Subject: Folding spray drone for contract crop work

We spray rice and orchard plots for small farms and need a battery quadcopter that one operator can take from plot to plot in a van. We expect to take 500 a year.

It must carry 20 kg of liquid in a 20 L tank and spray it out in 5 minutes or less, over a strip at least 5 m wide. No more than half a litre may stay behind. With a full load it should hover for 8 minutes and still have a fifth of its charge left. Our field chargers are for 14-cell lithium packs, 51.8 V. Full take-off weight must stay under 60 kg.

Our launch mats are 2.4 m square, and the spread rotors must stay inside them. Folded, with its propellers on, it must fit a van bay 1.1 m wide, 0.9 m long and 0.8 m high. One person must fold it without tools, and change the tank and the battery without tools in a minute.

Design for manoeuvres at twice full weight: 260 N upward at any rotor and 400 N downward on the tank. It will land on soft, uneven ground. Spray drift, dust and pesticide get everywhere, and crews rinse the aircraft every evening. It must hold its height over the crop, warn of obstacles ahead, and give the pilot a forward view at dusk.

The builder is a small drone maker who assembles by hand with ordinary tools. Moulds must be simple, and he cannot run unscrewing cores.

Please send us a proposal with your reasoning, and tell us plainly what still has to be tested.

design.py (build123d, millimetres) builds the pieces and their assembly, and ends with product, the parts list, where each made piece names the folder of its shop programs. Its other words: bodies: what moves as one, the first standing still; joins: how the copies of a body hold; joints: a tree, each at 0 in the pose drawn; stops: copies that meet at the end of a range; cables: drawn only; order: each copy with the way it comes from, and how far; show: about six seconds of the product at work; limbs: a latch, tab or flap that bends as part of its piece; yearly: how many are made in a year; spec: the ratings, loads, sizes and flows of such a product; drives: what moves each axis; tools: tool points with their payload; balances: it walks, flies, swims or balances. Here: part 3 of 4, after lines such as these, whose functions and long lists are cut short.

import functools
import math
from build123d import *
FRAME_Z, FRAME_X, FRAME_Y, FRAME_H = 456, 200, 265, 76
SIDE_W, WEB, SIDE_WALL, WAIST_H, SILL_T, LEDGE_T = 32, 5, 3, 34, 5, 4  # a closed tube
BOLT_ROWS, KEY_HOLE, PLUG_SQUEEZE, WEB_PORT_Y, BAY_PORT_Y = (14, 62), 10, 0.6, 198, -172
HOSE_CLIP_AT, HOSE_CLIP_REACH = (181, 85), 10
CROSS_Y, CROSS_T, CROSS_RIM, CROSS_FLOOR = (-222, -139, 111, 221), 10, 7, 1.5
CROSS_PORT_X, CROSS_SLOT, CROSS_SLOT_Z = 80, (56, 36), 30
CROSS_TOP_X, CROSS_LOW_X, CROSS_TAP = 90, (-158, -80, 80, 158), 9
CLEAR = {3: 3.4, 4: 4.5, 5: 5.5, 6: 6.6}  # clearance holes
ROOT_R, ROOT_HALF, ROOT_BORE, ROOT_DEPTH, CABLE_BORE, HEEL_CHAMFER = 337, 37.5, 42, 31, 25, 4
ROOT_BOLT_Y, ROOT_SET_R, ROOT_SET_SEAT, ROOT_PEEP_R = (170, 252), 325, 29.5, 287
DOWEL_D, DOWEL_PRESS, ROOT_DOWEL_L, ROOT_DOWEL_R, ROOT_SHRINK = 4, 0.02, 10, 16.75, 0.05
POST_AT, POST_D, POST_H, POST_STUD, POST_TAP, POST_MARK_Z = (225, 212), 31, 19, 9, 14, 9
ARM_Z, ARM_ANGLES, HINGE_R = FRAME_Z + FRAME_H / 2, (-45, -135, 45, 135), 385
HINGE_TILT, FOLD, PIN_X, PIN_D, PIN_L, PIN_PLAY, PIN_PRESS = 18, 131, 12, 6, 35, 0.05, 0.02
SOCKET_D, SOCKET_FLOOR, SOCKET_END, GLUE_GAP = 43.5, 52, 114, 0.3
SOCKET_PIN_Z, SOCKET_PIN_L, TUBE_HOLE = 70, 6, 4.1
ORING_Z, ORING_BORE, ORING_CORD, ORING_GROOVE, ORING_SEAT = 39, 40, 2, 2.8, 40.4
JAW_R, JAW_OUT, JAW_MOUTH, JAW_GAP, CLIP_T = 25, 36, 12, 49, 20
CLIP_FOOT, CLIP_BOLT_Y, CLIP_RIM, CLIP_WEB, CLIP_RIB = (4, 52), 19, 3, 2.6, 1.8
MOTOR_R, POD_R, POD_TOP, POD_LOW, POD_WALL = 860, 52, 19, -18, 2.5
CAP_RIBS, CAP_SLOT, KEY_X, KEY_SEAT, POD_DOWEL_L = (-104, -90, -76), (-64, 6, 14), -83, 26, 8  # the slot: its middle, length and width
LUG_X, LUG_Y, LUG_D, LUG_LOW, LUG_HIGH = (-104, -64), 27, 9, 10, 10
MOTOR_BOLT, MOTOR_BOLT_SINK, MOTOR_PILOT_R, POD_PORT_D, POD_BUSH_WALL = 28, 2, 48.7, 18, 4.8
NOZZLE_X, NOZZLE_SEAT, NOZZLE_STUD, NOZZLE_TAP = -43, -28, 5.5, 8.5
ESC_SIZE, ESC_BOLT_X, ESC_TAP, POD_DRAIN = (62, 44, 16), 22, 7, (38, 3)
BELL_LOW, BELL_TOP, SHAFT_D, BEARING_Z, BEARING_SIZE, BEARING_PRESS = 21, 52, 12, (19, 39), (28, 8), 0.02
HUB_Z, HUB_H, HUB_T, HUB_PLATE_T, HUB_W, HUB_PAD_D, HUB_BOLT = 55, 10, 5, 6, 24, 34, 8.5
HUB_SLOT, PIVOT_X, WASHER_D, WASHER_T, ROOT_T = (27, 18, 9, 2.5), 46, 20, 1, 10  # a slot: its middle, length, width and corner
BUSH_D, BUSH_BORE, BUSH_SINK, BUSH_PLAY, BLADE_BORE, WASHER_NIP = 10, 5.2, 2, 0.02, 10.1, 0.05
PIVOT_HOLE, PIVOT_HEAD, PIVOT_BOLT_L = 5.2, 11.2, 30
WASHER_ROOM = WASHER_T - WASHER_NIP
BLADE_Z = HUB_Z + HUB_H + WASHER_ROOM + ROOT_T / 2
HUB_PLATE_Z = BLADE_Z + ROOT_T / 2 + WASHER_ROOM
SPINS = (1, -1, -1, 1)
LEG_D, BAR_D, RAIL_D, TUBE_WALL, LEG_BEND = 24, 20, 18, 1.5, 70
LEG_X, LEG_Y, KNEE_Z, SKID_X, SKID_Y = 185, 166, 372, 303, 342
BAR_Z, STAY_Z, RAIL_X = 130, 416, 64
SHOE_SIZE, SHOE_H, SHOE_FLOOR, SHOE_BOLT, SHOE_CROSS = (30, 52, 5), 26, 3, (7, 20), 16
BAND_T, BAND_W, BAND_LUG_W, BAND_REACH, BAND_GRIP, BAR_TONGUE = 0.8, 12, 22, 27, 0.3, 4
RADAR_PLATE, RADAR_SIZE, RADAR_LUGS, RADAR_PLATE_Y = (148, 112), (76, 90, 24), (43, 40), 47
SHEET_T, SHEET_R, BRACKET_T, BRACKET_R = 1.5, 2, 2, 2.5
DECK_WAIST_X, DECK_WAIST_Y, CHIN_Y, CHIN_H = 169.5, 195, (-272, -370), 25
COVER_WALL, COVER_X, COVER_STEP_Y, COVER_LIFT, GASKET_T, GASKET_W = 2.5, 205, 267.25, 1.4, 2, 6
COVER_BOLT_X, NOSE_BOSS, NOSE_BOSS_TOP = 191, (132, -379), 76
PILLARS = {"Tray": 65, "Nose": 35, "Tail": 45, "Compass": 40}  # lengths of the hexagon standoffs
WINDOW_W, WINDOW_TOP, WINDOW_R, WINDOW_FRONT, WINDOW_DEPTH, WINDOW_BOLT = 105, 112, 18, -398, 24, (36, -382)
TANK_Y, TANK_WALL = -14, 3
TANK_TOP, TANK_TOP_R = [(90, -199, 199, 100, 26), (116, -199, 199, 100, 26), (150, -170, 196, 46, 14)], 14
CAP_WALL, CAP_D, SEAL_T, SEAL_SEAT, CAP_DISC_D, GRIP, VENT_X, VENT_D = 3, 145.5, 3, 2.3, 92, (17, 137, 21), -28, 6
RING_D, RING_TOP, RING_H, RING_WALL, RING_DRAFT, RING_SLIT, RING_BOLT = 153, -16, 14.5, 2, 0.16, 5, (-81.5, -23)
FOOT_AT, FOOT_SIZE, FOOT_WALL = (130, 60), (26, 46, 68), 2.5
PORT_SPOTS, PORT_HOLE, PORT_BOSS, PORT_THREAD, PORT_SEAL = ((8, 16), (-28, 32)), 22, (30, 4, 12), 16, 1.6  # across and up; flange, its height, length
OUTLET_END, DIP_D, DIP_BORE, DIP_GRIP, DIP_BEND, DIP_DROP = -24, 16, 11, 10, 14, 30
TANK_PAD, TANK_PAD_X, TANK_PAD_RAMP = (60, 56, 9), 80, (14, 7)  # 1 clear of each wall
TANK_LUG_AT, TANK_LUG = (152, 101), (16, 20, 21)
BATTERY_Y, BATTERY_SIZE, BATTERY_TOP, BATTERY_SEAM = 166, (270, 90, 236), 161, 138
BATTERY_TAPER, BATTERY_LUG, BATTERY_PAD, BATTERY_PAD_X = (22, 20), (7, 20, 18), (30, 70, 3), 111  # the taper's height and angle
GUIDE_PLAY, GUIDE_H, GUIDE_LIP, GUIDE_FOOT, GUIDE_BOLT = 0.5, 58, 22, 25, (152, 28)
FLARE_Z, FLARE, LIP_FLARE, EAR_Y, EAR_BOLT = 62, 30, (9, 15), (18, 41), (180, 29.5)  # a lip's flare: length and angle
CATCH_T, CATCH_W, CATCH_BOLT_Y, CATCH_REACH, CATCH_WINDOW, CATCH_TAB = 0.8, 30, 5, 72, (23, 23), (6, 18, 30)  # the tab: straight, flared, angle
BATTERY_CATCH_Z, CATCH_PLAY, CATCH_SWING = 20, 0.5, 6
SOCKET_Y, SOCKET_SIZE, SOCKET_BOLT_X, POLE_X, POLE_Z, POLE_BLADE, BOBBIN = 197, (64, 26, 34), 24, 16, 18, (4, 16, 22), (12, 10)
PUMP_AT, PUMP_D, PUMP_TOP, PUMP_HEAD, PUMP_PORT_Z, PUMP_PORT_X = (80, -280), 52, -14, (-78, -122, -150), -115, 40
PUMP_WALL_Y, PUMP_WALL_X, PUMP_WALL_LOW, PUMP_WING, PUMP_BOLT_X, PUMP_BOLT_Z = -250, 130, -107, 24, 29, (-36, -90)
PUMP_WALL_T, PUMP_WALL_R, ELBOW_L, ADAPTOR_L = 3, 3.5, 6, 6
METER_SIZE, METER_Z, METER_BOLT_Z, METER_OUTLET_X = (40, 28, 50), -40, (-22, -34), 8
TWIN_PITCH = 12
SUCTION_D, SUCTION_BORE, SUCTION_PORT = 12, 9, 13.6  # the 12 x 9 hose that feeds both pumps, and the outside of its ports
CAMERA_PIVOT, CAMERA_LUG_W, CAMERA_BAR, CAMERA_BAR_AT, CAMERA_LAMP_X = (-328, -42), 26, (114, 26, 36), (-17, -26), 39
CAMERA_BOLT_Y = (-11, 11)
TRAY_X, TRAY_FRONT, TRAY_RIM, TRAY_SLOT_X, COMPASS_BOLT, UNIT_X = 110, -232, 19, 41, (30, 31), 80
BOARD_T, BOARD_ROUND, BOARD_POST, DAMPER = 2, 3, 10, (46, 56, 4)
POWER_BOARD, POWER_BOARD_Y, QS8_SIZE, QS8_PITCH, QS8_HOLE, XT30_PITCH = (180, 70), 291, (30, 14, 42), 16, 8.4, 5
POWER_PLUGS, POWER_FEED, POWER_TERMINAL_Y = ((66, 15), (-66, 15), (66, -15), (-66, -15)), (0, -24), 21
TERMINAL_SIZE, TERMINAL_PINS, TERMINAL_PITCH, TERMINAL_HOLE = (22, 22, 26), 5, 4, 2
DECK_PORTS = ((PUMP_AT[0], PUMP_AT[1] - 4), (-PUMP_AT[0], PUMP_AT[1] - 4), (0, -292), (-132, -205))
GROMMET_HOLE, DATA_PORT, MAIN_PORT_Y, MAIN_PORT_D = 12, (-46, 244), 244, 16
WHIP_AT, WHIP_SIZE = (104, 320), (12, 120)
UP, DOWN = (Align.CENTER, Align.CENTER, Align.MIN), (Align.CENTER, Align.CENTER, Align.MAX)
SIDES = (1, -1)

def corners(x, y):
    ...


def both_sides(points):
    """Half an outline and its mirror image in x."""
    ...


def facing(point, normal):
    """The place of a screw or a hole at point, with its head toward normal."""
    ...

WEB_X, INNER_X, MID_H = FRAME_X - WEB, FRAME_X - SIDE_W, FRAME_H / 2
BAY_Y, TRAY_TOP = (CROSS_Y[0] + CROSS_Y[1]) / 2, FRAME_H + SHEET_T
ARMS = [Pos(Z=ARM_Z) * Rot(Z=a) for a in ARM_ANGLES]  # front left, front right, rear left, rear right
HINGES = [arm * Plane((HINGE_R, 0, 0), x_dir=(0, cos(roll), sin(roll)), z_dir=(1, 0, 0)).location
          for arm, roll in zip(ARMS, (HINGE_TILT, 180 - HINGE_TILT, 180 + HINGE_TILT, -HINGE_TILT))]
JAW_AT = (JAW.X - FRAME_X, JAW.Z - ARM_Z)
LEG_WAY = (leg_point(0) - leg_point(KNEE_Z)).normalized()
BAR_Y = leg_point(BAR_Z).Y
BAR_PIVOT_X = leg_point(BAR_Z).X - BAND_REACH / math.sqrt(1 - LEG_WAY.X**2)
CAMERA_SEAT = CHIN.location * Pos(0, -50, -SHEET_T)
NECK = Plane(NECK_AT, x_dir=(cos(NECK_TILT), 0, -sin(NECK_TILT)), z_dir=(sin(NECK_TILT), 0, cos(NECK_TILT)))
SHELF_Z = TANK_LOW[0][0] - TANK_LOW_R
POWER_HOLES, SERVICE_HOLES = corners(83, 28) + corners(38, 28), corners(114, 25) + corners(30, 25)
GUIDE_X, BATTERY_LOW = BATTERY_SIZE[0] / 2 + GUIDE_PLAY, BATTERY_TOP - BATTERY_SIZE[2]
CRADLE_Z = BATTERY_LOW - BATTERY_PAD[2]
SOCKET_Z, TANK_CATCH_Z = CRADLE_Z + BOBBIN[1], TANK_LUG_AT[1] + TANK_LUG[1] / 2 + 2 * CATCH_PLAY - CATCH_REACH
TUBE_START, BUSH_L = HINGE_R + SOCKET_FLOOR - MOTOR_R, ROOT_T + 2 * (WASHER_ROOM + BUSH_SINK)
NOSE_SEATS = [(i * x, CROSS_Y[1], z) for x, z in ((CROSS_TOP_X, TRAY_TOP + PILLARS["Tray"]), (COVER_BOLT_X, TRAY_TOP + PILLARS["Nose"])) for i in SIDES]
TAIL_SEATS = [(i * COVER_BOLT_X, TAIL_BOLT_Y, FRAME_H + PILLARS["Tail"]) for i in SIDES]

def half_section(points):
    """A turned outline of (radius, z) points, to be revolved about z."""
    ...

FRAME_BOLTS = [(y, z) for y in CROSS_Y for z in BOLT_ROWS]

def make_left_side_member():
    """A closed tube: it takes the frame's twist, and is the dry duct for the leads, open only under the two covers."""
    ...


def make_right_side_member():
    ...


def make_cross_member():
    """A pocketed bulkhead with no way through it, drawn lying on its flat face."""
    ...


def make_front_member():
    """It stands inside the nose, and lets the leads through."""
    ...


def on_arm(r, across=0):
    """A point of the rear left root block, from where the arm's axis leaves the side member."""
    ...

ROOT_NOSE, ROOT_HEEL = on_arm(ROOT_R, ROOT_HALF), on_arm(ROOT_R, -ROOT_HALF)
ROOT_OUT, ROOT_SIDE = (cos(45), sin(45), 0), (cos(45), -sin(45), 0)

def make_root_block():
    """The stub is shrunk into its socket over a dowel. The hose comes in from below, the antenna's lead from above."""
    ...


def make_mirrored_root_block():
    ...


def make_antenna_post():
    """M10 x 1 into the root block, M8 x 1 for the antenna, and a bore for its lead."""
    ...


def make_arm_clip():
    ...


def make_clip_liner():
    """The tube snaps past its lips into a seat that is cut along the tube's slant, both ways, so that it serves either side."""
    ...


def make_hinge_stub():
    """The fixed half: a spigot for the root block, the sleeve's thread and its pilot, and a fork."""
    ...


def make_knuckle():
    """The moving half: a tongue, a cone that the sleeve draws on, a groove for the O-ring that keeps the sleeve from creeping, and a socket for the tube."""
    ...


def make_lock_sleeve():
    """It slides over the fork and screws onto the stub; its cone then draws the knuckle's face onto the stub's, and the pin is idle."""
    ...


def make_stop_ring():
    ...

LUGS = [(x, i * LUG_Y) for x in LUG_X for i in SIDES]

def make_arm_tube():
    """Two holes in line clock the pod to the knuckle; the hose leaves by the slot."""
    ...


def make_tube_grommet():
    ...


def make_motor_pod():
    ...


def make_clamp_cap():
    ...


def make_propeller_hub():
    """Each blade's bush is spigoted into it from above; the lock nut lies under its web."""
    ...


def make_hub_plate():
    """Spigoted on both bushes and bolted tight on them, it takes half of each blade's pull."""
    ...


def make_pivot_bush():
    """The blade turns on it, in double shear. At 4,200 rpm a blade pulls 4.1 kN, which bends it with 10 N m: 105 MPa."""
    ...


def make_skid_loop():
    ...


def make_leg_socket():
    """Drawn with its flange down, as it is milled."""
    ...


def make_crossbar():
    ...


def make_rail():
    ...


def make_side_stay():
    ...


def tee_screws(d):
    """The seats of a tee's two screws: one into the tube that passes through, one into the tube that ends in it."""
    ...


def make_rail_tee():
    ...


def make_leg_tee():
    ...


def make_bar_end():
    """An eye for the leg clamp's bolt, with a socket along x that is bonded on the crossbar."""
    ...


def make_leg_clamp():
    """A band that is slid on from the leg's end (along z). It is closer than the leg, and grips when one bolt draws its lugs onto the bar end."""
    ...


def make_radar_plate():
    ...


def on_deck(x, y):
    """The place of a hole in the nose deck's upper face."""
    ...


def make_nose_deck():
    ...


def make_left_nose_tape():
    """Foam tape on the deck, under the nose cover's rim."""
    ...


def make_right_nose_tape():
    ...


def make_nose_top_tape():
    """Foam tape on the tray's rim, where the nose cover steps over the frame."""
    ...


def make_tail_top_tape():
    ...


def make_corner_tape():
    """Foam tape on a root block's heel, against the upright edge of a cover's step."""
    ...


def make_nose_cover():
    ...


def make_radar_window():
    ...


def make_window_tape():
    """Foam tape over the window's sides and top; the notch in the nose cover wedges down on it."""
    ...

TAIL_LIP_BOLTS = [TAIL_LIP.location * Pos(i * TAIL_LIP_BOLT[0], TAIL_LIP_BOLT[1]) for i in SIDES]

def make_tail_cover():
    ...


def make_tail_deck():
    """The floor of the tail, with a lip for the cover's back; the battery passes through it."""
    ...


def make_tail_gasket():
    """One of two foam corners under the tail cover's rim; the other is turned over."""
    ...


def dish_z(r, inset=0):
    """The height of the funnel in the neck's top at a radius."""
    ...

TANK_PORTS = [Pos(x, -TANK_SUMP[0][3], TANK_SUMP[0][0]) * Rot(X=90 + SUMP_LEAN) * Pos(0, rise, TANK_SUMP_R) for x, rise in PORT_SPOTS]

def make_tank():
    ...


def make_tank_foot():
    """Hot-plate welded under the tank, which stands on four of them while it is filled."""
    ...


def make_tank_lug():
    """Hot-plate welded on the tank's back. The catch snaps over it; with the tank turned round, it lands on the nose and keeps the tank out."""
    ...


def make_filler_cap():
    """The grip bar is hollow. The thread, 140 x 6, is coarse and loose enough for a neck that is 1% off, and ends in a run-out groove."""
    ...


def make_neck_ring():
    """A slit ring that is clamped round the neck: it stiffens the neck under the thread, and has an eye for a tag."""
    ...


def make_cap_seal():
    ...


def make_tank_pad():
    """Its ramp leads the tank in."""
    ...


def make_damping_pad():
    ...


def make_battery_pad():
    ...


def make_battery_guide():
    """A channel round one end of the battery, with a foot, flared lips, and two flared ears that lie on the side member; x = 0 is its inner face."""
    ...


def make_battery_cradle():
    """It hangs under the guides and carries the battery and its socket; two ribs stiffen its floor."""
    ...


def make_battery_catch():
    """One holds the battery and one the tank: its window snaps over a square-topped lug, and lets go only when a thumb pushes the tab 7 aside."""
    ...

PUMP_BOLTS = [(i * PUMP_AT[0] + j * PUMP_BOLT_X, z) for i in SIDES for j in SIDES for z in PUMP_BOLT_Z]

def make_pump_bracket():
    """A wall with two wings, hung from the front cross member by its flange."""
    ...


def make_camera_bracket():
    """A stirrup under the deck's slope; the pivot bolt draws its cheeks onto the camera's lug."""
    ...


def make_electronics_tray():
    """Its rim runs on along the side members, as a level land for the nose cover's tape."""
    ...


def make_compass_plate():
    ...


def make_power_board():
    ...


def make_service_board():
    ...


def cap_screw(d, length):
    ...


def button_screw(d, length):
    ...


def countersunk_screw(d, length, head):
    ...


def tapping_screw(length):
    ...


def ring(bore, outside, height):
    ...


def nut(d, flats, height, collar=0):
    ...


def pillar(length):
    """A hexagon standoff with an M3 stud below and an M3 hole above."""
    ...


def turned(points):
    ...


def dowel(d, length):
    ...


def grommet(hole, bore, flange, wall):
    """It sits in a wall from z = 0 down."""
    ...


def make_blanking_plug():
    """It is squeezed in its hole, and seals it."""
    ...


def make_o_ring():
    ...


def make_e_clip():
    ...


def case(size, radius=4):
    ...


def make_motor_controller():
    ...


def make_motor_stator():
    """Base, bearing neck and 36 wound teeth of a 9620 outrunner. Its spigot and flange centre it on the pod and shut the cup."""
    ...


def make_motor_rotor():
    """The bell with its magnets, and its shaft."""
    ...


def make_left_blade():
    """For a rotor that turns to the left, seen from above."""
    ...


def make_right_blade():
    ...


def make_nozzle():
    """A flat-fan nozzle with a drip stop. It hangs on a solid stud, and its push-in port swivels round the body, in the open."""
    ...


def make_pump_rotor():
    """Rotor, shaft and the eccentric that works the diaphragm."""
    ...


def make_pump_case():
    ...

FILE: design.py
def make_flow_meter():
    """One inlet at the back, an outlet for each pump below; y = 0 is its back."""
    wide, deep, high = METER_SIZE
    with BuildPart() as part:
        with Locations((0, -deep / 2, METER_Z)):
            Box(wide, deep, high)
        chamfer(part.edges().filter_by(Axis.Z).group_by(Axis.Y)[0], 4)
        with Locations(*[facing((i * METER_OUTLET_X, -deep / 2, METER_Z - high / 2), (0, 0, -1)) for i in SIDES]):
            Cylinder(4.8, 12, align=UP)
            Cylinder(2.5, 24, mode=Mode.SUBTRACT)
        with Locations(facing((0, 0, METER_Z - 16), (0, 1, 0))):
            Cylinder(SUCTION_PORT / 2, 12, align=UP)
            Cylinder(SUCTION_BORE / 2, deep, mode=Mode.SUBTRACT)
        with Locations(facing((0, -deep / 2, METER_Z - 16), (1, 0, 0))):
            Cylinder(4, 2 * METER_OUTLET_X + 6, mode=Mode.SUBTRACT)
        with Locations(*[facing((0, 0, z), (0, 1, 0)) for z in METER_BOLT_Z]):
            Hole(1.5, 8)
    return part.part


def make_hose_elbow():
    """A push-in twin elbow: its stem goes into a pump's port along -z, and a hose for each of two nozzles leaves along x."""
    top = ELBOW_L + TWIN_PITCH
    with BuildPart() as part:
        revolve(half_section([(0, top + 5.5), (5.5, top + 5.5), (5.5, 0), (2.5, 0), (2.5, -10), (2, -10), (2, top + 2), (0, top + 2)]), Axis.Z)
        with Locations(*[facing((2.5, 0, z), (1, 0, 0)) for z in (ELBOW_L, top)]):
            Cylinder(5, 13.5, align=UP)
            Cylinder(2, 14, align=UP, mode=Mode.SUBTRACT)
            Cylinder(1.9, 4, mode=Mode.SUBTRACT)
    return part.part


def make_hose_clip():
    """z = 0 is the face that it is screwed under."""
    with BuildPart() as part:
        with BuildSketch(Plane.XZ):
            with Locations((-5, 0)):
                Rectangle(HOSE_CLIP_REACH + 5, 2, align=(Align.MIN, Align.MAX))
            with Locations((HOSE_CLIP_REACH, -4.5)):
                Circle(4.3)
                Circle(3.1, mode=Mode.SUBTRACT)
        extrude(amount=5, both=True)
        Hole(CLEAR[4] / 2, 3)
    return part.part


def make_tank_boss():
    """A threaded fitting that is spin-welded into the wall; z = 0 is the tank's outside."""
    flange, high, length = PORT_BOSS
    return turned([(PORT_THREAD / 2, high), (flange / 2 - 1, high), (flange / 2, high - 1), (flange / 2, 0), (PORT_HOLE / 2, 0), (PORT_HOLE / 2, high - length), (PORT_THREAD / 2, high - length)])


def port_fitting(inner, outer):
    """What screws into a tank boss and squeezes its seal; z = 0 is its shoulder. inner and outer: its outline toward and away from the tank."""
    with BuildPart() as part:
        revolve(half_section([*inner, (PORT_THREAD / 2, -PORT_BOSS[2]), (PORT_THREAD / 2, 0), (12, 0), (12, 2), *outer]), Axis.Z)
        with BuildSketch(Plane.XY.offset(2)):
            RegularPolygon(11, 6, major_radius=False)
            Circle(6, mode=Mode.SUBTRACT)
        extrude(amount=5)
    return part.part


def make_outlet_valve():
    """The dip elbow goes on the barb at its inner end, and the hose to the flow meter on its outer end."""
    bore, hose, port = SUCTION_BORE / 2, SUCTION_D / 2, SUCTION_PORT / 2
    return port_fitting([(bore, OUTLET_END), (hose, OUTLET_END), (hose, -12)], [(10, 2), (10, 18), (port, 20), (port, 28), (bore, 28)])


def make_dip_elbow():
    """The outlet points up into the tank; this hose is moulded to its bend, and draws from the sump's floor. z = 0 is the outlet valve's shoulder."""
    start, corner = OUTLET_END + DIP_GRIP, OUTLET_END - DIP_BEND
    with BuildPart() as part:
        with BuildLine():
            FilletPolyline((0, 0, start), (0, 0, corner), (0, -DIP_DROP, corner), radius=DIP_BEND)
        with BuildSketch(Plane.XY.offset(start)):
            Circle(DIP_D / 2)
            Circle(DIP_BORE / 2, mode=Mode.SUBTRACT)
        sweep()
    return part.part


def make_camera():
    """A lens between two lamps; the origin is its pivot."""
    (wide, deep, high), (y, z) = CAMERA_BAR, CAMERA_BAR_AT
    with BuildPart() as part:
        with BuildSketch(Plane.XZ.offset(-y - deep / 2)) as front:
            Polygon(*both_sides([(wide / 2, z - high / 2), (wide / 2, z + high / 2 - 6), (30, z + high / 2 - 6), (20, z + high / 2)]), align=None)
            fillet(front.vertices().filter_by(lambda v: abs(v.X) > 40), 12)
        extrude(amount=deep)
        with Locations(Pos(0, y - deep / 2, z + high / 2) * Rot(X=45)):
            Box(wide, 8, 8, mode=Mode.SUBTRACT)
        with BuildSketch(Plane.YZ):
            Circle(8)
            Polygon((-8, 0), (-12, -10), (-4, -22), (7, -4), align=None)
        extrude(amount=CAMERA_LUG_W / 2, both=True)
        with Locations(*[facing((i * CAMERA_LAMP_X, y - deep / 2, z - 3), (0, -1, 0)) for i in SIDES]):
            Cone(10, 7.5, 2, align=UP)
        with Locations(facing((0, y - deep / 2, z - 3), (0, -1, 0))):
            Hole(10, 3)
            Cylinder(6, 6)
        with Locations(facing((0, 0, 0), (1, 0, 0))):
            Hole(2.1, 20)
    return part.part


def make_height_radar():
    """z = 0 is the top of its plate."""
    with BuildPart() as part:
        with Locations((0, 0, 7 - RADAR_SIZE[2])):
            add(case(RADAR_SIZE))
        with BuildSketch():
            with Locations(*[(0, i * RADAR_LUGS[1]) for i in SIDES]):
                SlotCenterToCenter(2 * RADAR_LUGS[0], 9)
        extrude(amount=3)
        with Locations(*corners(*RADAR_LUGS)):
            Hole(CLEAR[3] / 2)
    return part.part


def make_battery():
    """5.4 L; z = 0 is the frame's underside. Its foot tapers to find the guides, and the catch snaps over the lug on one end."""
    (wide, deep, high), top, socket, (taper_h, taper) = BATTERY_SIZE, BATTERY_TOP, SOCKET_Y - BATTERY_Y, BATTERY_TAPER
    roof = SOCKET_Z + SOCKET_SIZE[2] + 1
    with BuildPart() as part:
        with Locations((0, 0, BATTERY_LOW + taper_h)):
            add(case((wide, deep, high - taper_h - 3), 9))
        extrude(part.faces().sort_by(Axis.Z)[0], amount=taper_h, taper=taper)
        with BuildSketch(Plane.XY.offset(BATTERY_SEAM)):
            Rectangle(wide + 2, deep + 2)
            RectangleRounded(wide - 2, deep - 2, 8, mode=Mode.SUBTRACT)
        extrude(amount=1.2, mode=Mode.SUBTRACT)
        with Locations((0, 0, top - 3)):
            add(case((wide - 22, deep - 6, 3), 3))
        with Locations(*[(x, y, top) for x, y in corners(wide / 2 - 9, deep / 2 - 9)]):
            Hole(3.5, 6)  # the screws of its lid
        with Locations((0, -4, top)):
            Box(190, 56, 44, mode=Mode.SUBTRACT)  # room for the fingers under the handle
        with Locations(*[(i * 107, -6, top - 3) for i in SIDES]):
            add(case((26, 30, 13), 2))
        with Locations((0, -6, top - 1)):
            add(case((200, 20, 10), 2))
        with Locations((-60, 33, top)):
            Cylinder(5, 2)  # switch
        with Locations((-wide / 2, 0, BATTERY_CATCH_Z + CATCH_REACH - CATCH_PLAY)):
            Box(*BATTERY_LUG, align=(Align.MAX, Align.CENTER, Align.MAX))
        with Locations((0, socket + 10, roof)):
            Box(SOCKET_SIZE[0] + 4, SOCKET_SIZE[1] + 24, roof - BATTERY_LOW, align=DOWN, mode=Mode.SUBTRACT)
        with Locations(*[(i * POLE_X, socket, roof) for i in SIDES]):
            Box(POLE_BLADE[0] + 0.05, POLE_BLADE[1] + 4, POLE_BLADE[2] + 1, align=UP, mode=Mode.SUBTRACT)
        with Locations((0, socket, roof)):
            Box(12.4, 16.4, 11, align=UP, mode=Mode.SUBTRACT)
    return part.part


def make_battery_socket():
    """It floats on two rubber bobbins, so that the guides alone carry the battery's side loads. The data pins lie in the key between its blades."""
    with BuildPart() as part:
        add(case(SOCKET_SIZE, 3))
        with Locations(*[(i * POLE_X, 0, SOCKET_SIZE[2]) for i in SIDES]):
            Box(*POLE_BLADE, align=UP)
        chamfer(part.edges().group_by(Axis.Z)[-1], 1.6)
        with Locations((0, 0, SOCKET_SIZE[2])):
            add(case((12, 16, 10), 2))
        with Locations(*[(i * SOCKET_BOLT_X, 0, 0) for i in SIDES]):
            Hole(2, 9)
    return part.part


def make_bobbin():
    """A rubber buffer with an M4 stud above z = 0 and an M4 hole in its foot."""
    r, high = BOBBIN[0] / 2, BOBBIN[1]
    return turned([(0, 7), (2, 7), (2, 0), (r, 0), (r, -high), (2, -high), (2, 5 - high), (0, 5 - high)])


def make_radio_whip():
    """It hangs under the tail by its bulkhead socket, and reaches below the battery and the tank's shoulders."""
    r, length = WHIP_SIZE[0] / 2, WHIP_SIZE[1]
    return turned([(0, 9), (3, 9), (3, 0), (r, 0), (r, -24), (r - 1.5, -30), (r - 2, 2 - length), (r - 4, -length), (0, -length)])


def make_plug(size):
    """A mated pair of keyed power plugs, upright on a board."""
    with BuildPart() as part:
        with BuildSketch() as plan:
            Rectangle(*size[:2])
            chamfer(plan.vertices().group_by(Axis.X)[0], size[1] / 3)
        extrude(amount=size[2])
    return part.part


# ---------------------------------------------------------------- Where the copies stand

FRAME, FLIP, ABOVE, BELOW = Pos(Z=FRAME_Z), Rot(X=180), (0, 0, 1), (0, 0, -1)


def seats(base, points, normal=ABOVE):
    return [base * facing(p, normal) for p in points]


def beyond(places, grip):
    """The nuts of screws that pass through grip."""
    return [p * Pos(Z=-grip) * FLIP for p in places]


CROSSES = [FRAME * Plane((0, y - j * CROSS_T / 2, 0), x_dir=(-j, 0, 0), z_dir=(0, j, 0)).location for y, j in zip(CROSS_Y, (-1, -1, 1, 1))]
ROOTS = [FRAME * Pos(Z=MID_H) * turn * Pos(FRAME_X, FRAME_X) for turn in (FLIP, Rot(Z=180), Pos(), Rot(Y=180))]
CLIPS = [FRAME * Plane((i * FRAME_X, 0, MID_H), x_dir=(i, 0, 0), z_dir=(0, -i, 0)).location for i in SIDES]
LINERS = [clip * turn * Pos(JAW_AT) * Rot(Z=JAW_MOUTH) for turn in (Pos(), FLIP) for clip in CLIPS]
POSTS, PLUGS = ([FRAME * Pos(i * POST_AT[0], j * POST_AT[1], FRAME_H) for i in SIDES] for j in (-1, 1))
PODS = [arm * Pos(MOTOR_R) for arm in ARMS]
SOCKET_PINS = [arm * facing((HINGE_R + SOCKET_PIN_Z, 0, 0), (0, 0, up)) * Pos(Z=SOCKET_D / 2 - 0.1) * FLIP for arm, up in zip(ARMS, (1, -1, -1, 1))]
HUBS = [pod * Rot(Z=90) for pod in PODS]
PIVOTS = [hub * Rot(Z=a) * Pos(PIVOT_X, 0, BLADE_Z) for hub in HUBS for a in (0, 180)]
HANDS = [spin for spin in SPINS for _ in SIDES]
BEARINGS = [pod * Pos(Z=z) for pod in PODS for z in BEARING_Z]
SHOES = [Plane((x, y, FRAME_Z), x_dir=(math.copysign(1, x), 0, 0), z_dir=BELOW).location for x, y in corners(LEG_X, LEG_Y)]
LEG_TEES = [Plane((i * LEG_X, j * LEG_Y, STAY_Z), x_dir=(0, -j, 0), z_dir=(i, 0, 0)).location for i, j in corners(1, 1)]
RAIL_TEES = [Plane((i * RAIL_X, j * BAR_Y, BAR_Z), x_dir=(0, -j, 0), z_dir=ABOVE).location for i, j in corners(1, 1)]
RADAR = Pos(Z=BAR_Z + RAIL_D / 2 + BRACKET_T)
TANK = FRAME * Pos(0, TANK_Y)
FILLER = TANK * NECK.location
FITTINGS = [TANK * port * Pos(Z=PORT_BOSS[1] + PORT_SEAL) for port in TANK_PORTS]
BATTERY, BATTERY_SOCKET = FRAME * Pos(0, BATTERY_Y), FRAME * Pos(0, SOCKET_Y, SOCKET_Z)
GUIDES = [BATTERY * Rot(Z=a) * Pos(GUIDE_X) for a in (0, 180)]
BATTERY_CATCH = GUIDES[1] * Pos(BRACKET_T, 0, BATTERY_CATCH_Z)
TANK_CATCH = FRAME * Pos(TANK_LUG_AT[0], CROSS_Y[2] + CROSS_T / 2, TANK_CATCH_Z) * Rot(Z=90)
PUMPS = [FRAME * Pos(i * PUMP_AT[0], PUMP_AT[1]) for i in SIDES]
ELBOWS = [pump * Plane((i * PUMP_PORT_X, 0, PUMP_PORT_Z), x_dir=(0, 1, 0), z_dir=(i, 0, 0)).location for pump, i in zip(PUMPS, SIDES)]
INLETS = [pump * facing((-i * PUMP_PORT_X, 0, PUMP_PORT_Z), (-i, 0, 0)) for pump, i in zip(PUMPS, SIDES)]
HOSE_CLIPS = [FRAME * Rot(Z=a) * Pos(HOSE_CLIP_AT[0], j * HOSE_CLIP_AT[1]) for a in (0, 180) for j in SIDES]
WHIPS = [FRAME * Pos(i * WHIP_AT[0], WHIP_AT[1], -SHEET_T) for i in SIDES]
CORNER_TAPES = [FRAME * Plane((x, y, MID_H + GASKET_T / 2), x_dir=(1, 0, 0), z_dir=(0, y, 0)).location for x, y in corners(FRAME_X + GASKET_W / 2, FRAME_X + ROOT_HEEL[1])]
CAMERA = FRAME * Pos(0, *CAMERA_PIVOT)
WINDOW = FRAME * Plane.XZ.offset(-WINDOW_FRONT - WINDOW_DEPTH).location
TRAY = FRAME * Pos(0, BAY_Y, TRAY_TOP)
BOARD_TOP = BOARD_POST - SHEET_T + BOARD_T
POWER, SERVICE = FRAME * Pos(0, POWER_BOARD_Y, BOARD_TOP), FRAME * Pos(0, BAY_Y, BOARD_TOP)


def leg_clamp_place(i, j):
    way, pivot = Vector(i * LEG_WAY.X, j * LEG_WAY.Y, LEG_WAY.Z), Vector(i * BAR_PIVOT_X, j * BAR_Y, BAR_Z)
    inward = (Vector(-i, 0, 0) + way * i * way.X).normalized()
    return Plane(pivot - inward * BAND_REACH, x_dir=inward, z_dir=way).location


LEG_CLAMPS = [leg_clamp_place(i, j) for i, j in corners(1, 1)]
BAR_ENDS = [Plane((i * BAR_PIVOT_X, j * BAR_Y, BAR_Z), x_dir=(-i, 0, 0), z_dir=(0, -j * LEG_WAY.Z, LEG_WAY.Y)).location for i, j in corners(1, 1)]

# Fasteners, by where they work
AT = {
    "Frame screw": [p for i in SIDES for p in seats(FRAME, [(i * (INNER_X + SIDE_WALL), y, z) for y, z in FRAME_BOLTS], (i, 0, 0))],
    "Root screw": [p for root in ROOTS for p in seats(root, [(-WEB, y - FRAME_X, z - MID_H) for y in ROOT_BOLT_Y for z in BOLT_ROWS], (-1, 0, 0))],
    "Stub screw": [root * facing((*on_arm(ROOT_SET_R, ROOT_SET_SEAT), 0), ROOT_SIDE) for root in ROOTS],
    "Clip screw": [p for clip in CLIPS for p in seats(clip, [(CLIP_FOOT[0] - 0.1, z - MID_H, i * CLIP_BOLT_Y) for z in BOLT_ROWS for i in SIDES], (1, 0, 0))],
    "Clamp screw": [pod * Pos(x, y, LUG_HIGH) for pod in PODS for x, y in LUGS],
    "Key screw": [pod * Pos(KEY_X, 0, KEY_SEAT) for pod in PODS],
    "Motor screw": [p for pod in PODS for p in seats(pod, [(x, y, POD_LOW + MOTOR_BOLT_SINK) for x, y in corners(MOTOR_BOLT, MOTOR_BOLT)], BELOW)],
    "Controller screw": [p for pod in PODS for p in seats(pod, [(i * ESC_BOLT_X, 0, POD_LOW) for i in SIDES], BELOW)],
    "Hub screw": [hub * Pos(x, y, HUB_Z + HUB_H) for hub in HUBS for x, y in corners(HUB_BOLT, HUB_BOLT)],
    "Blade bolt": [pivot * Pos(Z=HUB_PLATE_Z + HUB_PLATE_T - BLADE_Z) for pivot in PIVOTS],
    "Socket screw": [shoe * Pos(x, y, SHOE_SIZE[2]) for shoe in SHOES for x, y in corners(*SHOE_BOLT)],
    "Leg bolt": [shoe * facing((SHOE_SIZE[0] / 2, 0, SHOE_CROSS), (1, 0, 0)) for shoe in SHOES],
    "Bar bolt": [end * Pos(Z=BAR_TONGUE / 2 + BAND_T) for end in BAR_ENDS],
    "Tee screw": [tee_at * Pos(p) for tees, d in ((LEG_TEES, LEG_D), (RAIL_TEES, BAR_D)) for tee_at in tees for p in tee_screws(d)],
    "Plate screw": [RADAR * Pos(p) for p in corners(RAIL_X, RADAR_PLATE_Y)],
    "Radar screw": [RADAR * Pos(x, y, 3) for x, y in corners(*RADAR_LUGS)],
    "Deck screw": seats(FRAME, [(x, y, -SHEET_T) for y in CROSS_Y for x in CROSS_LOW_X if y != CROSS_Y[0] or abs(x) > PUMP_WALL_X], BELOW),
    "Bracket screw": seats(FRAME, [(x, CROSS_Y[0], -SHEET_T - PUMP_WALL_T) for x in CROSS_LOW_X[1:3]], BELOW),
    "Pump screw": seats(FRAME, [(x, PUMP_WALL_Y + PUMP_WALL_T, z) for x, z in PUMP_BOLTS], (0, 1, 0)),
    "Meter screw": seats(FRAME, [(0, PUMP_WALL_Y + PUMP_WALL_T, z) for z in METER_BOLT_Z], (0, 1, 0)),
    "Stirrup screw": seats(FRAME * CAMERA_SEAT, [(0, y, -BRACKET_T) for y in CAMERA_BOLT_Y], BELOW),
    "Camera bolt": [CAMERA * facing((CAMERA_LUG_W / 2 + BRACKET_T, 0, 0), (1, 0, 0))],
    "Window screw": seats(FRAME, [(i * WINDOW_BOLT[0], WINDOW_BOLT[1], CHIN_H - SHEET_T) for i in SIDES], BELOW),
    "Guide screw": seats(BATTERY, [(x, y, -SHEET_T - BRACKET_T) for x, y in corners(*GUIDE_BOLT)], BELOW),
    "Ear screw": seats(BATTERY, [(x, y, FRAME_H + BRACKET_T) for x, y in corners(*EAR_BOLT)]),
    "Catch screw": seats(TANK_CATCH, [(CATCH_T, i * CATCH_BOLT_Y, 0) for i in SIDES], (1, 0, 0)),
    "Hose screw": [clip * Pos(Z=-2) * FLIP for clip in HOSE_CLIPS],
    "Connector screw": seats(FRAME, [(i * SOCKET_BOLT_X, SOCKET_Y, CRADLE_Z - BRACKET_T) for i in SIDES], BELOW),
    "Board screw": [base * Pos(p) for base, holes in ((POWER, POWER_HOLES), (SERVICE, SERVICE_HOLES)) for p in holes],
    "Tray screw": [FRAME * Pos(i * CROSS_TOP_X, CROSS_Y[0], TRAY_TOP) for i in SIDES],
    "Compass screw": [TRAY * Pos(x, y, PILLARS["Compass"] + SHEET_T) for x, y in corners(*COMPASS_BOLT)],

    "Cover screw": [*(FRAME * Pos(x, y, z + COVER_WALL) for x, y, z in NOSE_SEATS + TAIL_SEATS), *(FRAME * p * Pos(Z=COVER_WALL) for p in TAIL_LIP_BOLTS)],
    "Chin screw": seats(FRAME, [(i * NOSE_BOSS[0], NOSE_BOSS[1], CHIN_H - SHEET_T) for i in SIDES], BELOW),
    "Ring screw": [FILLER * facing((RING_SLIT / 2 + 3.42, *RING_BOLT), (1, 0, 0))],
    "Catch stud": seats(BATTERY_CATCH, [(-BRACKET_T, i * CATCH_BOLT_Y, 0) for i in SIDES], (1, 0, 0)),
    "Tray pillar": [FRAME * Pos(x, y, TRAY_TOP) for x, y, _ in NOSE_SEATS[:2]],
    "Nose pillar": [FRAME * Pos(x, y, TRAY_TOP) for x, y, _ in NOSE_SEATS[2:]],
    "Tail pillar": [FRAME * Pos(x, y, FRAME_H) for x, y, _ in TAIL_SEATS],
    "Compass pillar": [TRAY * Pos(p) for p in corners(*COMPASS_BOLT)],
}
AT |= {
    "Blade nut": beyond(AT["Blade bolt"], HUB_PLATE_Z + HUB_PLATE_T - (HUB_Z + HUB_H - HUB_T)),
    "Leg nut": beyond(AT["Leg bolt"], SHOE_SIZE[0]),
    "Bar nut": beyond(AT["Bar bolt"], BAR_TONGUE + 2 * BAND_T),
    "Guide nut": beyond(AT["Guide screw"], SHEET_T + 2 * BRACKET_T),
    "Camera nut": beyond(AT["Camera bolt"], CAMERA_LUG_W + 2 * BRACKET_T),
    "Radar nut": beyond(AT["Radar screw"], 3 + BRACKET_T),
    "Stirrup nut": beyond(AT["Stirrup screw"], SHEET_T + BRACKET_T),
    "Window nut": beyond(AT["Window screw"], SHEET_T + COVER_WALL + 0.1),
    "Ring nut": beyond(AT["Ring screw"], RING_SLIT + 6.84),
    "Catch nut": [p * Pos(Z=BRACKET_T + CATCH_T) for p in AT["Catch stud"]],
    "Whip nut": [p * Pos(Z=SHEET_T) for p in WHIPS],
    "Clinch nut": [*beyond(AT["Compass pillar"], SHEET_T), *beyond([FRAME * p for p in TAIL_LIP_BOLTS], SHEET_T)],
    "Board standoff": [p * Pos(Z=-BOARD_T - BOARD_POST) for p in AT["Board screw"]],
    "Chin insert": [p * Pos(Z=-SHEET_T) for p in AT["Chin screw"]],
    "Bulkhead grommet": [CROSSES[0] * Pos(i * CROSS_PORT_X, MID_H, CROSS_FLOOR) for i in SIDES],
    "Duct grommet": [FRAME * facing((i * x, y, MID_H), (i * out, 0, 0)) for i in SIDES for x, y, out in ((FRAME_X, WEB_PORT_Y, 1), (FRAME_X, -WEB_PORT_Y, 1), (INNER_X, BAY_PORT_Y, -1))],
    "Main grommet": [FRAME * Pos(i * POLE_X, MAIN_PORT_Y) for i in SIDES],
    "Blanking plug": [FRAME * facing((i * x, y, z), (i * out, 0, 0)) for i in SIDES for z in BOLT_ROWS
                      for x, y, out in ((FRAME_X, CROSS_Y[1], 1), (FRAME_X, CROSS_Y[2], 1), (INNER_X, ROOT_BOLT_Y[0], -1))],
    "Deck grommet": [*(FRAME * on_deck(*p) for p in DECK_PORTS), FRAME * Pos(DATA_PORT)],
}


def copies(places, piece):
    return [place * piece for place in places]


if __name__ == "__main__":
    m3_nut, m4_nut = nut(3, 5.5, 2.4, 1.6), nut(4, 7, 3.2, 1.8)
    assembly = Compound(children=[
        FRAME * make_left_side_member(),  # Left side member-1
        FRAME * make_right_side_member(),  # Right side member-1
        CROSSES[0] * make_front_member(),  # Front member-1
        *copies(CROSSES[1:], make_cross_member()),  # Cross member
        *copies(ROOTS[1:3], make_root_block()),  # Root block
        *copies(ROOTS[::3], make_mirrored_root_block()),  # Mirrored root block
        *copies(ROOTS, facing((*on_arm(ROOT_R - ROOT_DEPTH - ROOT_DOWEL_L / 2, ROOT_DOWEL_R), 0), ROOT_OUT) * dowel(DOWEL_D, ROOT_DOWEL_L)),  # Root dowel
        *copies(PLUGS, turned([(0, -9), (5, -9), (5, -1), (2.5, -1), (2.5, -5), (0, -5)])),  # Root plug
        *copies(CLIPS, make_arm_clip()),  # Arm clip
        *copies(LINERS, make_clip_liner()),  # Clip liner
        *copies(POSTS, make_antenna_post()),  # Antenna post
        *copies(POSTS, Pos(Z=POST_H) * turned([(0, -8), (4, -8), (4, 0), (14, 0), (14, 45), (12.5, 46.5), (0, 46.5)])),  # Antenna
        *copies(HINGES, make_hinge_stub()),  # Hinge stub
        *copies(HINGES, Pos(PIN_X, PIN_L / 2) * Rot(X=90) * dowel(PIN_D, PIN_L)),  # Hinge pin
        *copies(HINGES, make_knuckle()),  # Knuckle
        *copies(HINGES, Pos(Z=ORING_Z) * make_o_ring()),  # Sleeve O-ring
        *copies(HINGES, make_lock_sleeve()),  # Lock sleeve
        *copies(HINGES, Pos(Z=SOCKET_END) * make_stop_ring()),  # Stop ring
        *copies(PODS, make_arm_tube()),  # Arm tube
        *copies(SOCKET_PINS, dowel(DOWEL_D, SOCKET_PIN_L)),  # Socket pin
        *copies(PODS, make_tube_grommet()),  # Tube grommet
        *copies(PODS, make_motor_pod()),  # Motor pod
        *copies(PODS, Pos(KEY_X, 0, -KEY_SEAT) * dowel(DOWEL_D, POD_DOWEL_L)),  # Pod dowel
        *copies(PODS, make_clamp_cap()),  # Clamp cap
        *copies(PODS, facing((POD_BUSH_WALL - POD_R, 0, 0), (1, 0, 0)) * grommet(POD_PORT_D, 15, 21, POD_BUSH_WALL)),  # Pod grommet
        *copies(PODS, Pos(Z=POD_LOW + POD_WALL) * make_motor_controller()),  # Motor controller
        *copies(PODS, Pos(NOZZLE_X, 0, NOZZLE_SEAT) * make_nozzle()),  # Nozzle
        *copies(PODS, make_motor_stator()),  # Motor stator
        *copies(PODS, make_motor_rotor()),  # Motor rotor
        *copies(BEARINGS, turned([(8.6, 0.3), (12, 0.3), (12, 0), (14, 0), (14, 8), (12, 8), (12, 7.7), (8.6, 7.7)])),  # Bearing outer ring
        *copies(BEARINGS, ring(SHAFT_D, 17.1, BEARING_SIZE[1])),  # Bearing inner ring
        *copies(PODS, Pos(Z=BEARING_Z[0] - 1.1) * make_e_clip()),  # Shaft clip
        *copies(HUBS, Pos(Z=HUB_Z) * make_propeller_hub()),  # Propeller hub
        *copies(HUBS, Pos(Z=HUB_PLATE_Z) * make_hub_plate()),  # Hub plate
        *copies(PIVOTS, Pos(Z=-BUSH_L / 2) * make_pivot_bush()),  # Pivot bush
        *copies([p for p, hand in zip(PIVOTS, HANDS) if hand > 0], make_left_blade()),  # Left blade
        *copies([p for p, hand in zip(PIVOTS, HANDS) if hand < 0], make_right_blade()),  # Right blade
        *copies([p * Pos(Z=(i * (ROOT_T + WASHER_ROOM) - WASHER_T) / 2) for i in (-1, 1) for p in PIVOTS], ring(BUSH_D + 0.5, WASHER_D, WASHER_T)),  # Blade washer
        *copies([Pos(), Rot(Z=180)], make_skid_loop()),  # Skid loop
        *copies(SHOES, make_leg_socket()),  # Leg socket
        *copies(LEG_TEES, make_leg_tee()),  # Leg tee
        *copies([Plane((i * LEG_X, 0, STAY_Z), x_dir=(0, 1, 0), z_dir=(i, 0, 0)).location for i in SIDES], make_side_stay()),  # Side stay
        *copies(LEG_CLAMPS, make_leg_clamp()),  # Leg clamp
        *copies(BAR_ENDS, make_bar_end()),  # Bar end
        *copies([Pos(0, j * BAR_Y, BAR_Z) for j in SIDES], make_crossbar()),  # Crossbar
        *copies(RAIL_TEES, make_rail_tee()),  # Rail tee
        *copies([Pos(i * RAIL_X, 0, BAR_Z) * Rot(Z=90) for i in SIDES], make_rail()),  # Rail
        RADAR * Pos(Z=-BRACKET_T) * make_radar_plate(),  # Radar plate-1
        RADAR * make_height_radar(),  # Height radar-1
        FRAME * make_nose_deck(),  # Nose deck-1
        FRAME * make_left_nose_tape(),  # Left nose tape-1
        FRAME * make_right_nose_tape(),  # Right nose tape-1
        FRAME * Pos(Z=TRAY_TOP) * make_nose_top_tape(),  # Nose top tape-1
        FRAME * Pos(Z=FRAME_H) * make_tail_top_tape(),  # Tail top tape-1
        *copies(CORNER_TAPES, make_corner_tape()),  # Corner tape
        FRAME * make_nose_cover(),  # Nose cover-1
        WINDOW * make_radar_window(),  # Radar window-1
        WINDOW * make_window_tape(),  # Window tape-1
        WINDOW * Pos(0, 72, WINDOW_DEPTH - COVER_WALL) * FLIP * case((70, 52, 16)),  # Forward radar-1
        FRAME * make_tail_deck(),  # Tail deck-1
        *copies([FRAME * Pos(Z=GASKET_T / 2) * turn for turn in (Pos(), Rot(Y=180))], make_tail_gasket()),  # Tail gasket
        FRAME * make_tail_cover(),  # Tail cover-1
        TANK * make_tank(),  # Tank-1
        *copies([TANK * Pos(x, y, SHELF_Z) * FLIP for x, y in corners(*FOOT_AT)], make_tank_foot()),  # Tank foot
        TANK * facing((TANK_LUG_AT[0], TANK_TOP[0][3] + TANK_TOP_R, TANK_LUG_AT[1]), (0, 1, 0)) * Rot(Z=90) * make_tank_lug(),  # Tank lug-1
        TANK_CATCH * make_battery_catch(),  # Tank catch-1
        *copies([TANK * p for p in TANK_PORTS], make_tank_boss()),  # Tank boss
        *copies(FITTINGS, Pos(Z=-PORT_SEAL) * ring(PORT_THREAD + 0.2, 24, 2)),  # Port seal
        FITTINGS[0] * make_outlet_valve(),  # Outlet valve-1
        FITTINGS[0] * make_dip_elbow(),  # Dip elbow-1
        FITTINGS[1] * port_fitting([(0, -38), (6, -38), (6, -12)], [(9, 2), (9, 10), (4, 14), (0, 14)]),  # Level switch-1
        FILLER * turned([(59, dish_z(59)), (59, -1.2), (55.5, -2.6), (44, -49), (0, -49), (0, -50), (45, -50), (56.7, dish_z(56.7))]),  # Strainer-1
        FILLER * make_neck_ring(),  # Neck ring-1
        FILLER * make_filler_cap(),  # Filler cap-1
        FILLER * Pos(Z=SEAL_SEAT) * make_cap_seal(),  # Cap seal-1
        FILLER * Pos(VENT_X, 0, SEAL_SEAT + CAP_WALL + 2) * grommet(VENT_D, 1.5, 13, CAP_WALL),  # Cap vent-1
        *copies([cross * Pos(i * TANK_PAD_X, MID_H) * Rot(Y=180) for cross in CROSSES[1:3] for i in SIDES], make_tank_pad()),  # Tank pad
        BATTERY * make_battery(),  # Battery-1
        BATTERY * make_battery_cradle(),  # Battery cradle-1
        BATTERY_SOCKET * make_battery_socket(),  # Battery socket-1
        *copies([BATTERY_SOCKET * Pos(i * SOCKET_BOLT_X) for i in SIDES], make_bobbin()),  # Socket bobbin
        *copies([BATTERY * Pos(i * BATTERY_PAD_X, 0, CRADLE_Z) for i in SIDES], make_battery_pad()),  # Battery pad
        *copies(GUIDES, make_battery_guide()),  # Battery guide
        BATTERY_CATCH * make_battery_catch(),  # Battery catch-1
        FRAME * make_pump_bracket(),  # Pump bracket-1
        *copies(PUMPS, make_pump_case()),  # Pump case
        *copies(PUMPS, make_pump_rotor()),  # Pump rotor
        FRAME * Pos(0, PUMP_WALL_Y) * make_flow_meter(),  # Flow meter-1
        *copies(INLETS, turned([(2, -10), (2.5, -10), (2.5, 0), (4.8, 0), (4.8, ADAPTOR_L), (2, ADAPTOR_L)])),  # Hose adaptor
        *copies(ELBOWS, make_hose_elbow()),  # Hose elbow
        *copies(HOSE_CLIPS, make_hose_clip()),  # Hose clip
        FRAME * CAMERA_SEAT * make_camera_bracket(),  # Camera bracket-1
        CAMERA * make_camera(),  # Camera-1
        POWER * Pos(Z=-BOARD_T) * make_power_board(),  # Power board-1
        *copies([POWER * Pos(p) for p in POWER_PLUGS], make_plug(QS8_SIZE)),  # Motor plug
        POWER * Pos(POWER_FEED) * make_plug((10.2, 5.2, 17)),  # Feed plug-1
        *copies([POWER * Pos(i * POLE_X, POWER_TERMINAL_Y) for i in SIDES], case(TERMINAL_SIZE, 2)),  # Power terminal
        SERVICE * Pos(Z=-BOARD_T) * make_service_board(),  # Service board-1
        FRAME * Pos(Z=FRAME_H) * make_electronics_tray(),  # Electronics tray-1
        TRAY * make_damping_pad(),  # Damping pad-1
        TRAY * Pos(Z=DAMPER[2]) * case((50, 72, 18)),  # Flight controller-1
        TRAY * Pos(UNIT_X) * case((46, 64, 20)),  # Satellite receiver-1
        TRAY * Pos(-UNIT_X) * case((46, 64, 16)),  # Radio link-1
        *copies(WHIPS, make_radio_whip()),  # Radio whip
        TRAY * Pos(Z=PILLARS["Compass"]) * make_compass_plate(),  # Compass plate-1
        TRAY * Pos(Z=PILLARS["Compass"] + SHEET_T) * turned([(0, 0), (29, 0), (29, 11), (25, 15), (0, 16)]),  # Compass-1
        *copies(AT["Frame screw"], button_screw(5, 12)),  # Frame screw
        *copies(AT["Root screw"], cap_screw(5, 16)),  # Root screw
        *copies(AT["Stub screw"], cap_screw(6, 16)),  # Stub screw
        *copies(AT["Clip screw"], button_screw(4, 10)),  # Clip screw
        *copies(AT["Clamp screw"], cap_screw(4, 20)),  # Clamp screw
        *copies(AT["Key screw"], button_screw(4, 8)),  # Key screw
        *copies(AT["Motor screw"], button_screw(4, 40)),  # Motor screw
        *copies(AT["Controller screw"], button_screw(3, 8)),  # Controller screw
        *copies(AT["Hub screw"], cap_screw(4, 16)),  # Hub screw
        *copies(AT["Blade bolt"], countersunk_screw(5, PIVOT_BOLT_L, PIVOT_HEAD)),  # Blade bolt
        *copies(AT["Socket screw"], cap_screw(4, 10)),  # Socket screw
        *copies(AT["Leg bolt"], button_screw(4, 40)),  # Leg bolt
        *copies(AT["Bar bolt"], cap_screw(4, 12)),  # Bar bolt
        *copies(AT["Tee screw"], tapping_screw(9.5)),  # Tee screw
        *copies(AT["Plate screw"], tapping_screw(6.5)),  # Plate screw
        *copies(AT["Radar screw"], cap_screw(3, 10)),  # Radar screw
        *copies(AT["Deck screw"], button_screw(4, 8)),  # Deck screw
        *copies(AT["Bracket screw"], button_screw(4, 10)),  # Bracket screw
        *copies(AT["Pump screw"], button_screw(4, 8)),  # Pump screw
        *copies(AT["Meter screw"], button_screw(3, 8)),  # Meter screw
        *copies(AT["Stirrup screw"], button_screw(3, 8)),  # Stirrup screw
        *copies(AT["Camera bolt"], cap_screw(4, 40)),  # Camera bolt
        *copies(AT["Window screw"], button_screw(3, 10)),  # Window screw
        *copies(AT["Guide screw"], button_screw(4, 8)),  # Guide screw
        *copies(AT["Ear screw"], button_screw(4, 6)),  # Ear screw
        *copies(AT["Catch screw"], button_screw(3, 6)),  # Catch screw
        *copies(AT["Hose screw"], button_screw(4, 8)),  # Hose screw
        *copies(AT["Connector screw"], button_screw(4, 6)),  # Connector screw
        *copies(AT["Board screw"], button_screw(3, 6)),  # Board screw
        *copies(AT["Tray screw"], button_screw(3, 8)),  # Tray screw
        *copies(AT["Compass screw"], button_screw(3, 6)),  # Compass screw
        *copies(AT["Cover screw"], button_screw(3, 8)),  # Cover screw
        *copies(AT["Chin screw"], button_screw(4, 8)),  # Chin screw
        *copies(AT["Ring screw"], cap_screw(3, 20)),  # Ring screw
        *copies(AT["Catch stud"], turned([(0, 0), (1.5, 0), (1.5, 8), (0, 8)])),  # Catch stud
        *copies(AT["Tray pillar"], pillar(PILLARS["Tray"])),  # Tray pillar
        *copies(AT["Nose pillar"], pillar(PILLARS["Nose"])),  # Nose pillar
        *copies(AT["Tail pillar"], pillar(PILLARS["Tail"])),  # Tail pillar
        *copies(AT["Compass pillar"], pillar(PILLARS["Compass"])),  # Compass pillar
        *copies(AT["Blade nut"], nut(5, 8, 4.7, 1.5)),  # Blade nut
        *copies(AT["Leg nut"], m4_nut),  # Leg nut
        *copies(AT["Bar nut"], m4_nut),  # Bar nut
        *copies(AT["Guide nut"], turned([(2, -0.9), (2.7, -0.9), (2.7, 0), (3.95, 0), (3.95, 2), (2, 2)])),  # Guide nut
        *copies(AT["Camera nut"], m4_nut),  # Camera nut
        *copies(AT["Radar nut"], m3_nut),  # Radar nut
        *copies(AT["Stirrup nut"], m3_nut),  # Stirrup nut
        *copies(AT["Window nut"], m3_nut),  # Window nut
        *copies(AT["Ring nut"], m3_nut),  # Ring nut
        *copies(AT["Catch nut"], m3_nut),  # Catch nut
        *copies(AT["Whip nut"], nut(6, 10, 3.2)),  # Whip nut
        *copies(AT["Clinch nut"], turned([(1.5, -0.9), (2.1, -0.9), (2.1, 0), (3.15, 0), (3.15, 1.5), (1.5, 1.5)])),  # Clinch nut
        *copies(AT["Board standoff"], ring(3, 4.2, BOARD_POST)),  # Board standoff
        *copies(AT["Chin insert"], turned([(2, 0), (2.5, 0), (2.5, -6), (2, -6)])),  # Chin insert
        *copies(AT["Bulkhead grommet"], grommet(CABLE_BORE, 19, 31, CROSS_FLOOR)),  # Bulkhead grommet
        *copies(AT["Duct grommet"], grommet(CABLE_BORE, 19, 30, SIDE_WALL)),  # Duct grommet
        *copies(AT["Main grommet"], grommet(MAIN_PORT_D, 10.6, 22, SHEET_T)),  # Main grommet

        *copies(AT["Blanking plug"], make_blanking_plug()),  # Blanking plug
        *copies(AT["Deck grommet"], grommet(GROMMET_HOLE, 8, 17, SHEET_T)),  # Deck grommet
    ])


# ---------------------------------------------------------------- Pieces, joints and order of assembly

def spot(place, *point):
    return list((place * Pos(*point)).position)


def way(place, *direction):
    return list((place * Pos(*direction)).position - place.position)


def some(name, *numbers):
    return [f"{name}-{n}" for n in numbers]


def share(name, k, each=1):
    """The copies that belong to the k-th arm, side or corner."""
    return some(name, *range(k * each + 1, (k + 1) * each + 1))


def put(names, direction, travel=30):
    return {"put": [names] if isinstance(names, str) else names, "from": list(direction), "travel": travel}


def fit(name, numbers=None, travel=None):
    """Steps that bring fasteners in along their own axes, those of one direction together."""
    batches = {}
    for n in numbers or range(1, len(AT[name]) + 1):
        batches.setdefault(tuple(round(v, 6) + 0 for v in way(AT[name][n - 1], 0, 0, 1)), []).append(f"{name}-{n}")
    return [put(names, direction, travel or (8 if name.endswith("nut") else 18)) for direction, names in batches.items()]


def fit_share(name, k, each, travel=None):
    return fit(name, range(k * each + 1, (k + 1) * each + 1), travel)


def thread(male, d, pitch, start, end):
    return {"male": male, "d": d, "pitch": pitch, "from": list(start), "to": list(end)}


def made(name, material, finish, **more):
    return {name: {"folder": name.lower().replace(" ", "_"), "material": material, "finish": finish, **more}}


def unit(name, sold_as, material, finish, grams, **more):
    return {name: {"bought": sold_as, "material": material, "finish": finish, "grams": grams, **more}}


ANODISED, BLACK_METAL, BLACK_PLASTIC, ORANGE, RUBBER = "#1e1e20 anodised", "#1e1e20 paint", "#222224 plastic", "#e27f18 plastic", "black rubber"
BAR_ALLOY, SHEET_ALLOY, NYLON = "aluminium 6061-T6", "aluminium 5052-H32", "PA6-GF30"
MOTOR, PUMP = "brushless outrunner motor 9620, 100 rpm/V, 52 V 120 A peak", "brushless motor 52 V 3 A with driver and diaphragm pump head 5 L/min, with 5.5 bar bypass valve"
PIECES = {}
for name in ("Left side member", "Right side member", "Front member", "Cross member", "Hinge stub", "Knuckle", "Lock sleeve", "Stop ring", "Skid loop", "Leg socket", "Side stay", "Crossbar", "Rail"):
    PIECES |= made(name, BAR_ALLOY, ANODISED)
for name in ("Nose deck", "Tail deck", "Radar plate", "Battery guide", "Battery cradle", "Pump bracket", "Camera bracket", "Electronics tray", "Compass plate"):
    PIECES |= made(name, SHEET_ALLOY, ANODISED)
for name in ("Arm clip", "Leg tee", "Rail tee", "Bar end"):
    PIECES |= made(name, NYLON, BLACK_PLASTIC)
for name in ("Clip liner", "Cap seal", "Tank pad", "Battery pad"):
    PIECES |= made(name, "rubber EPDM", RUBBER)
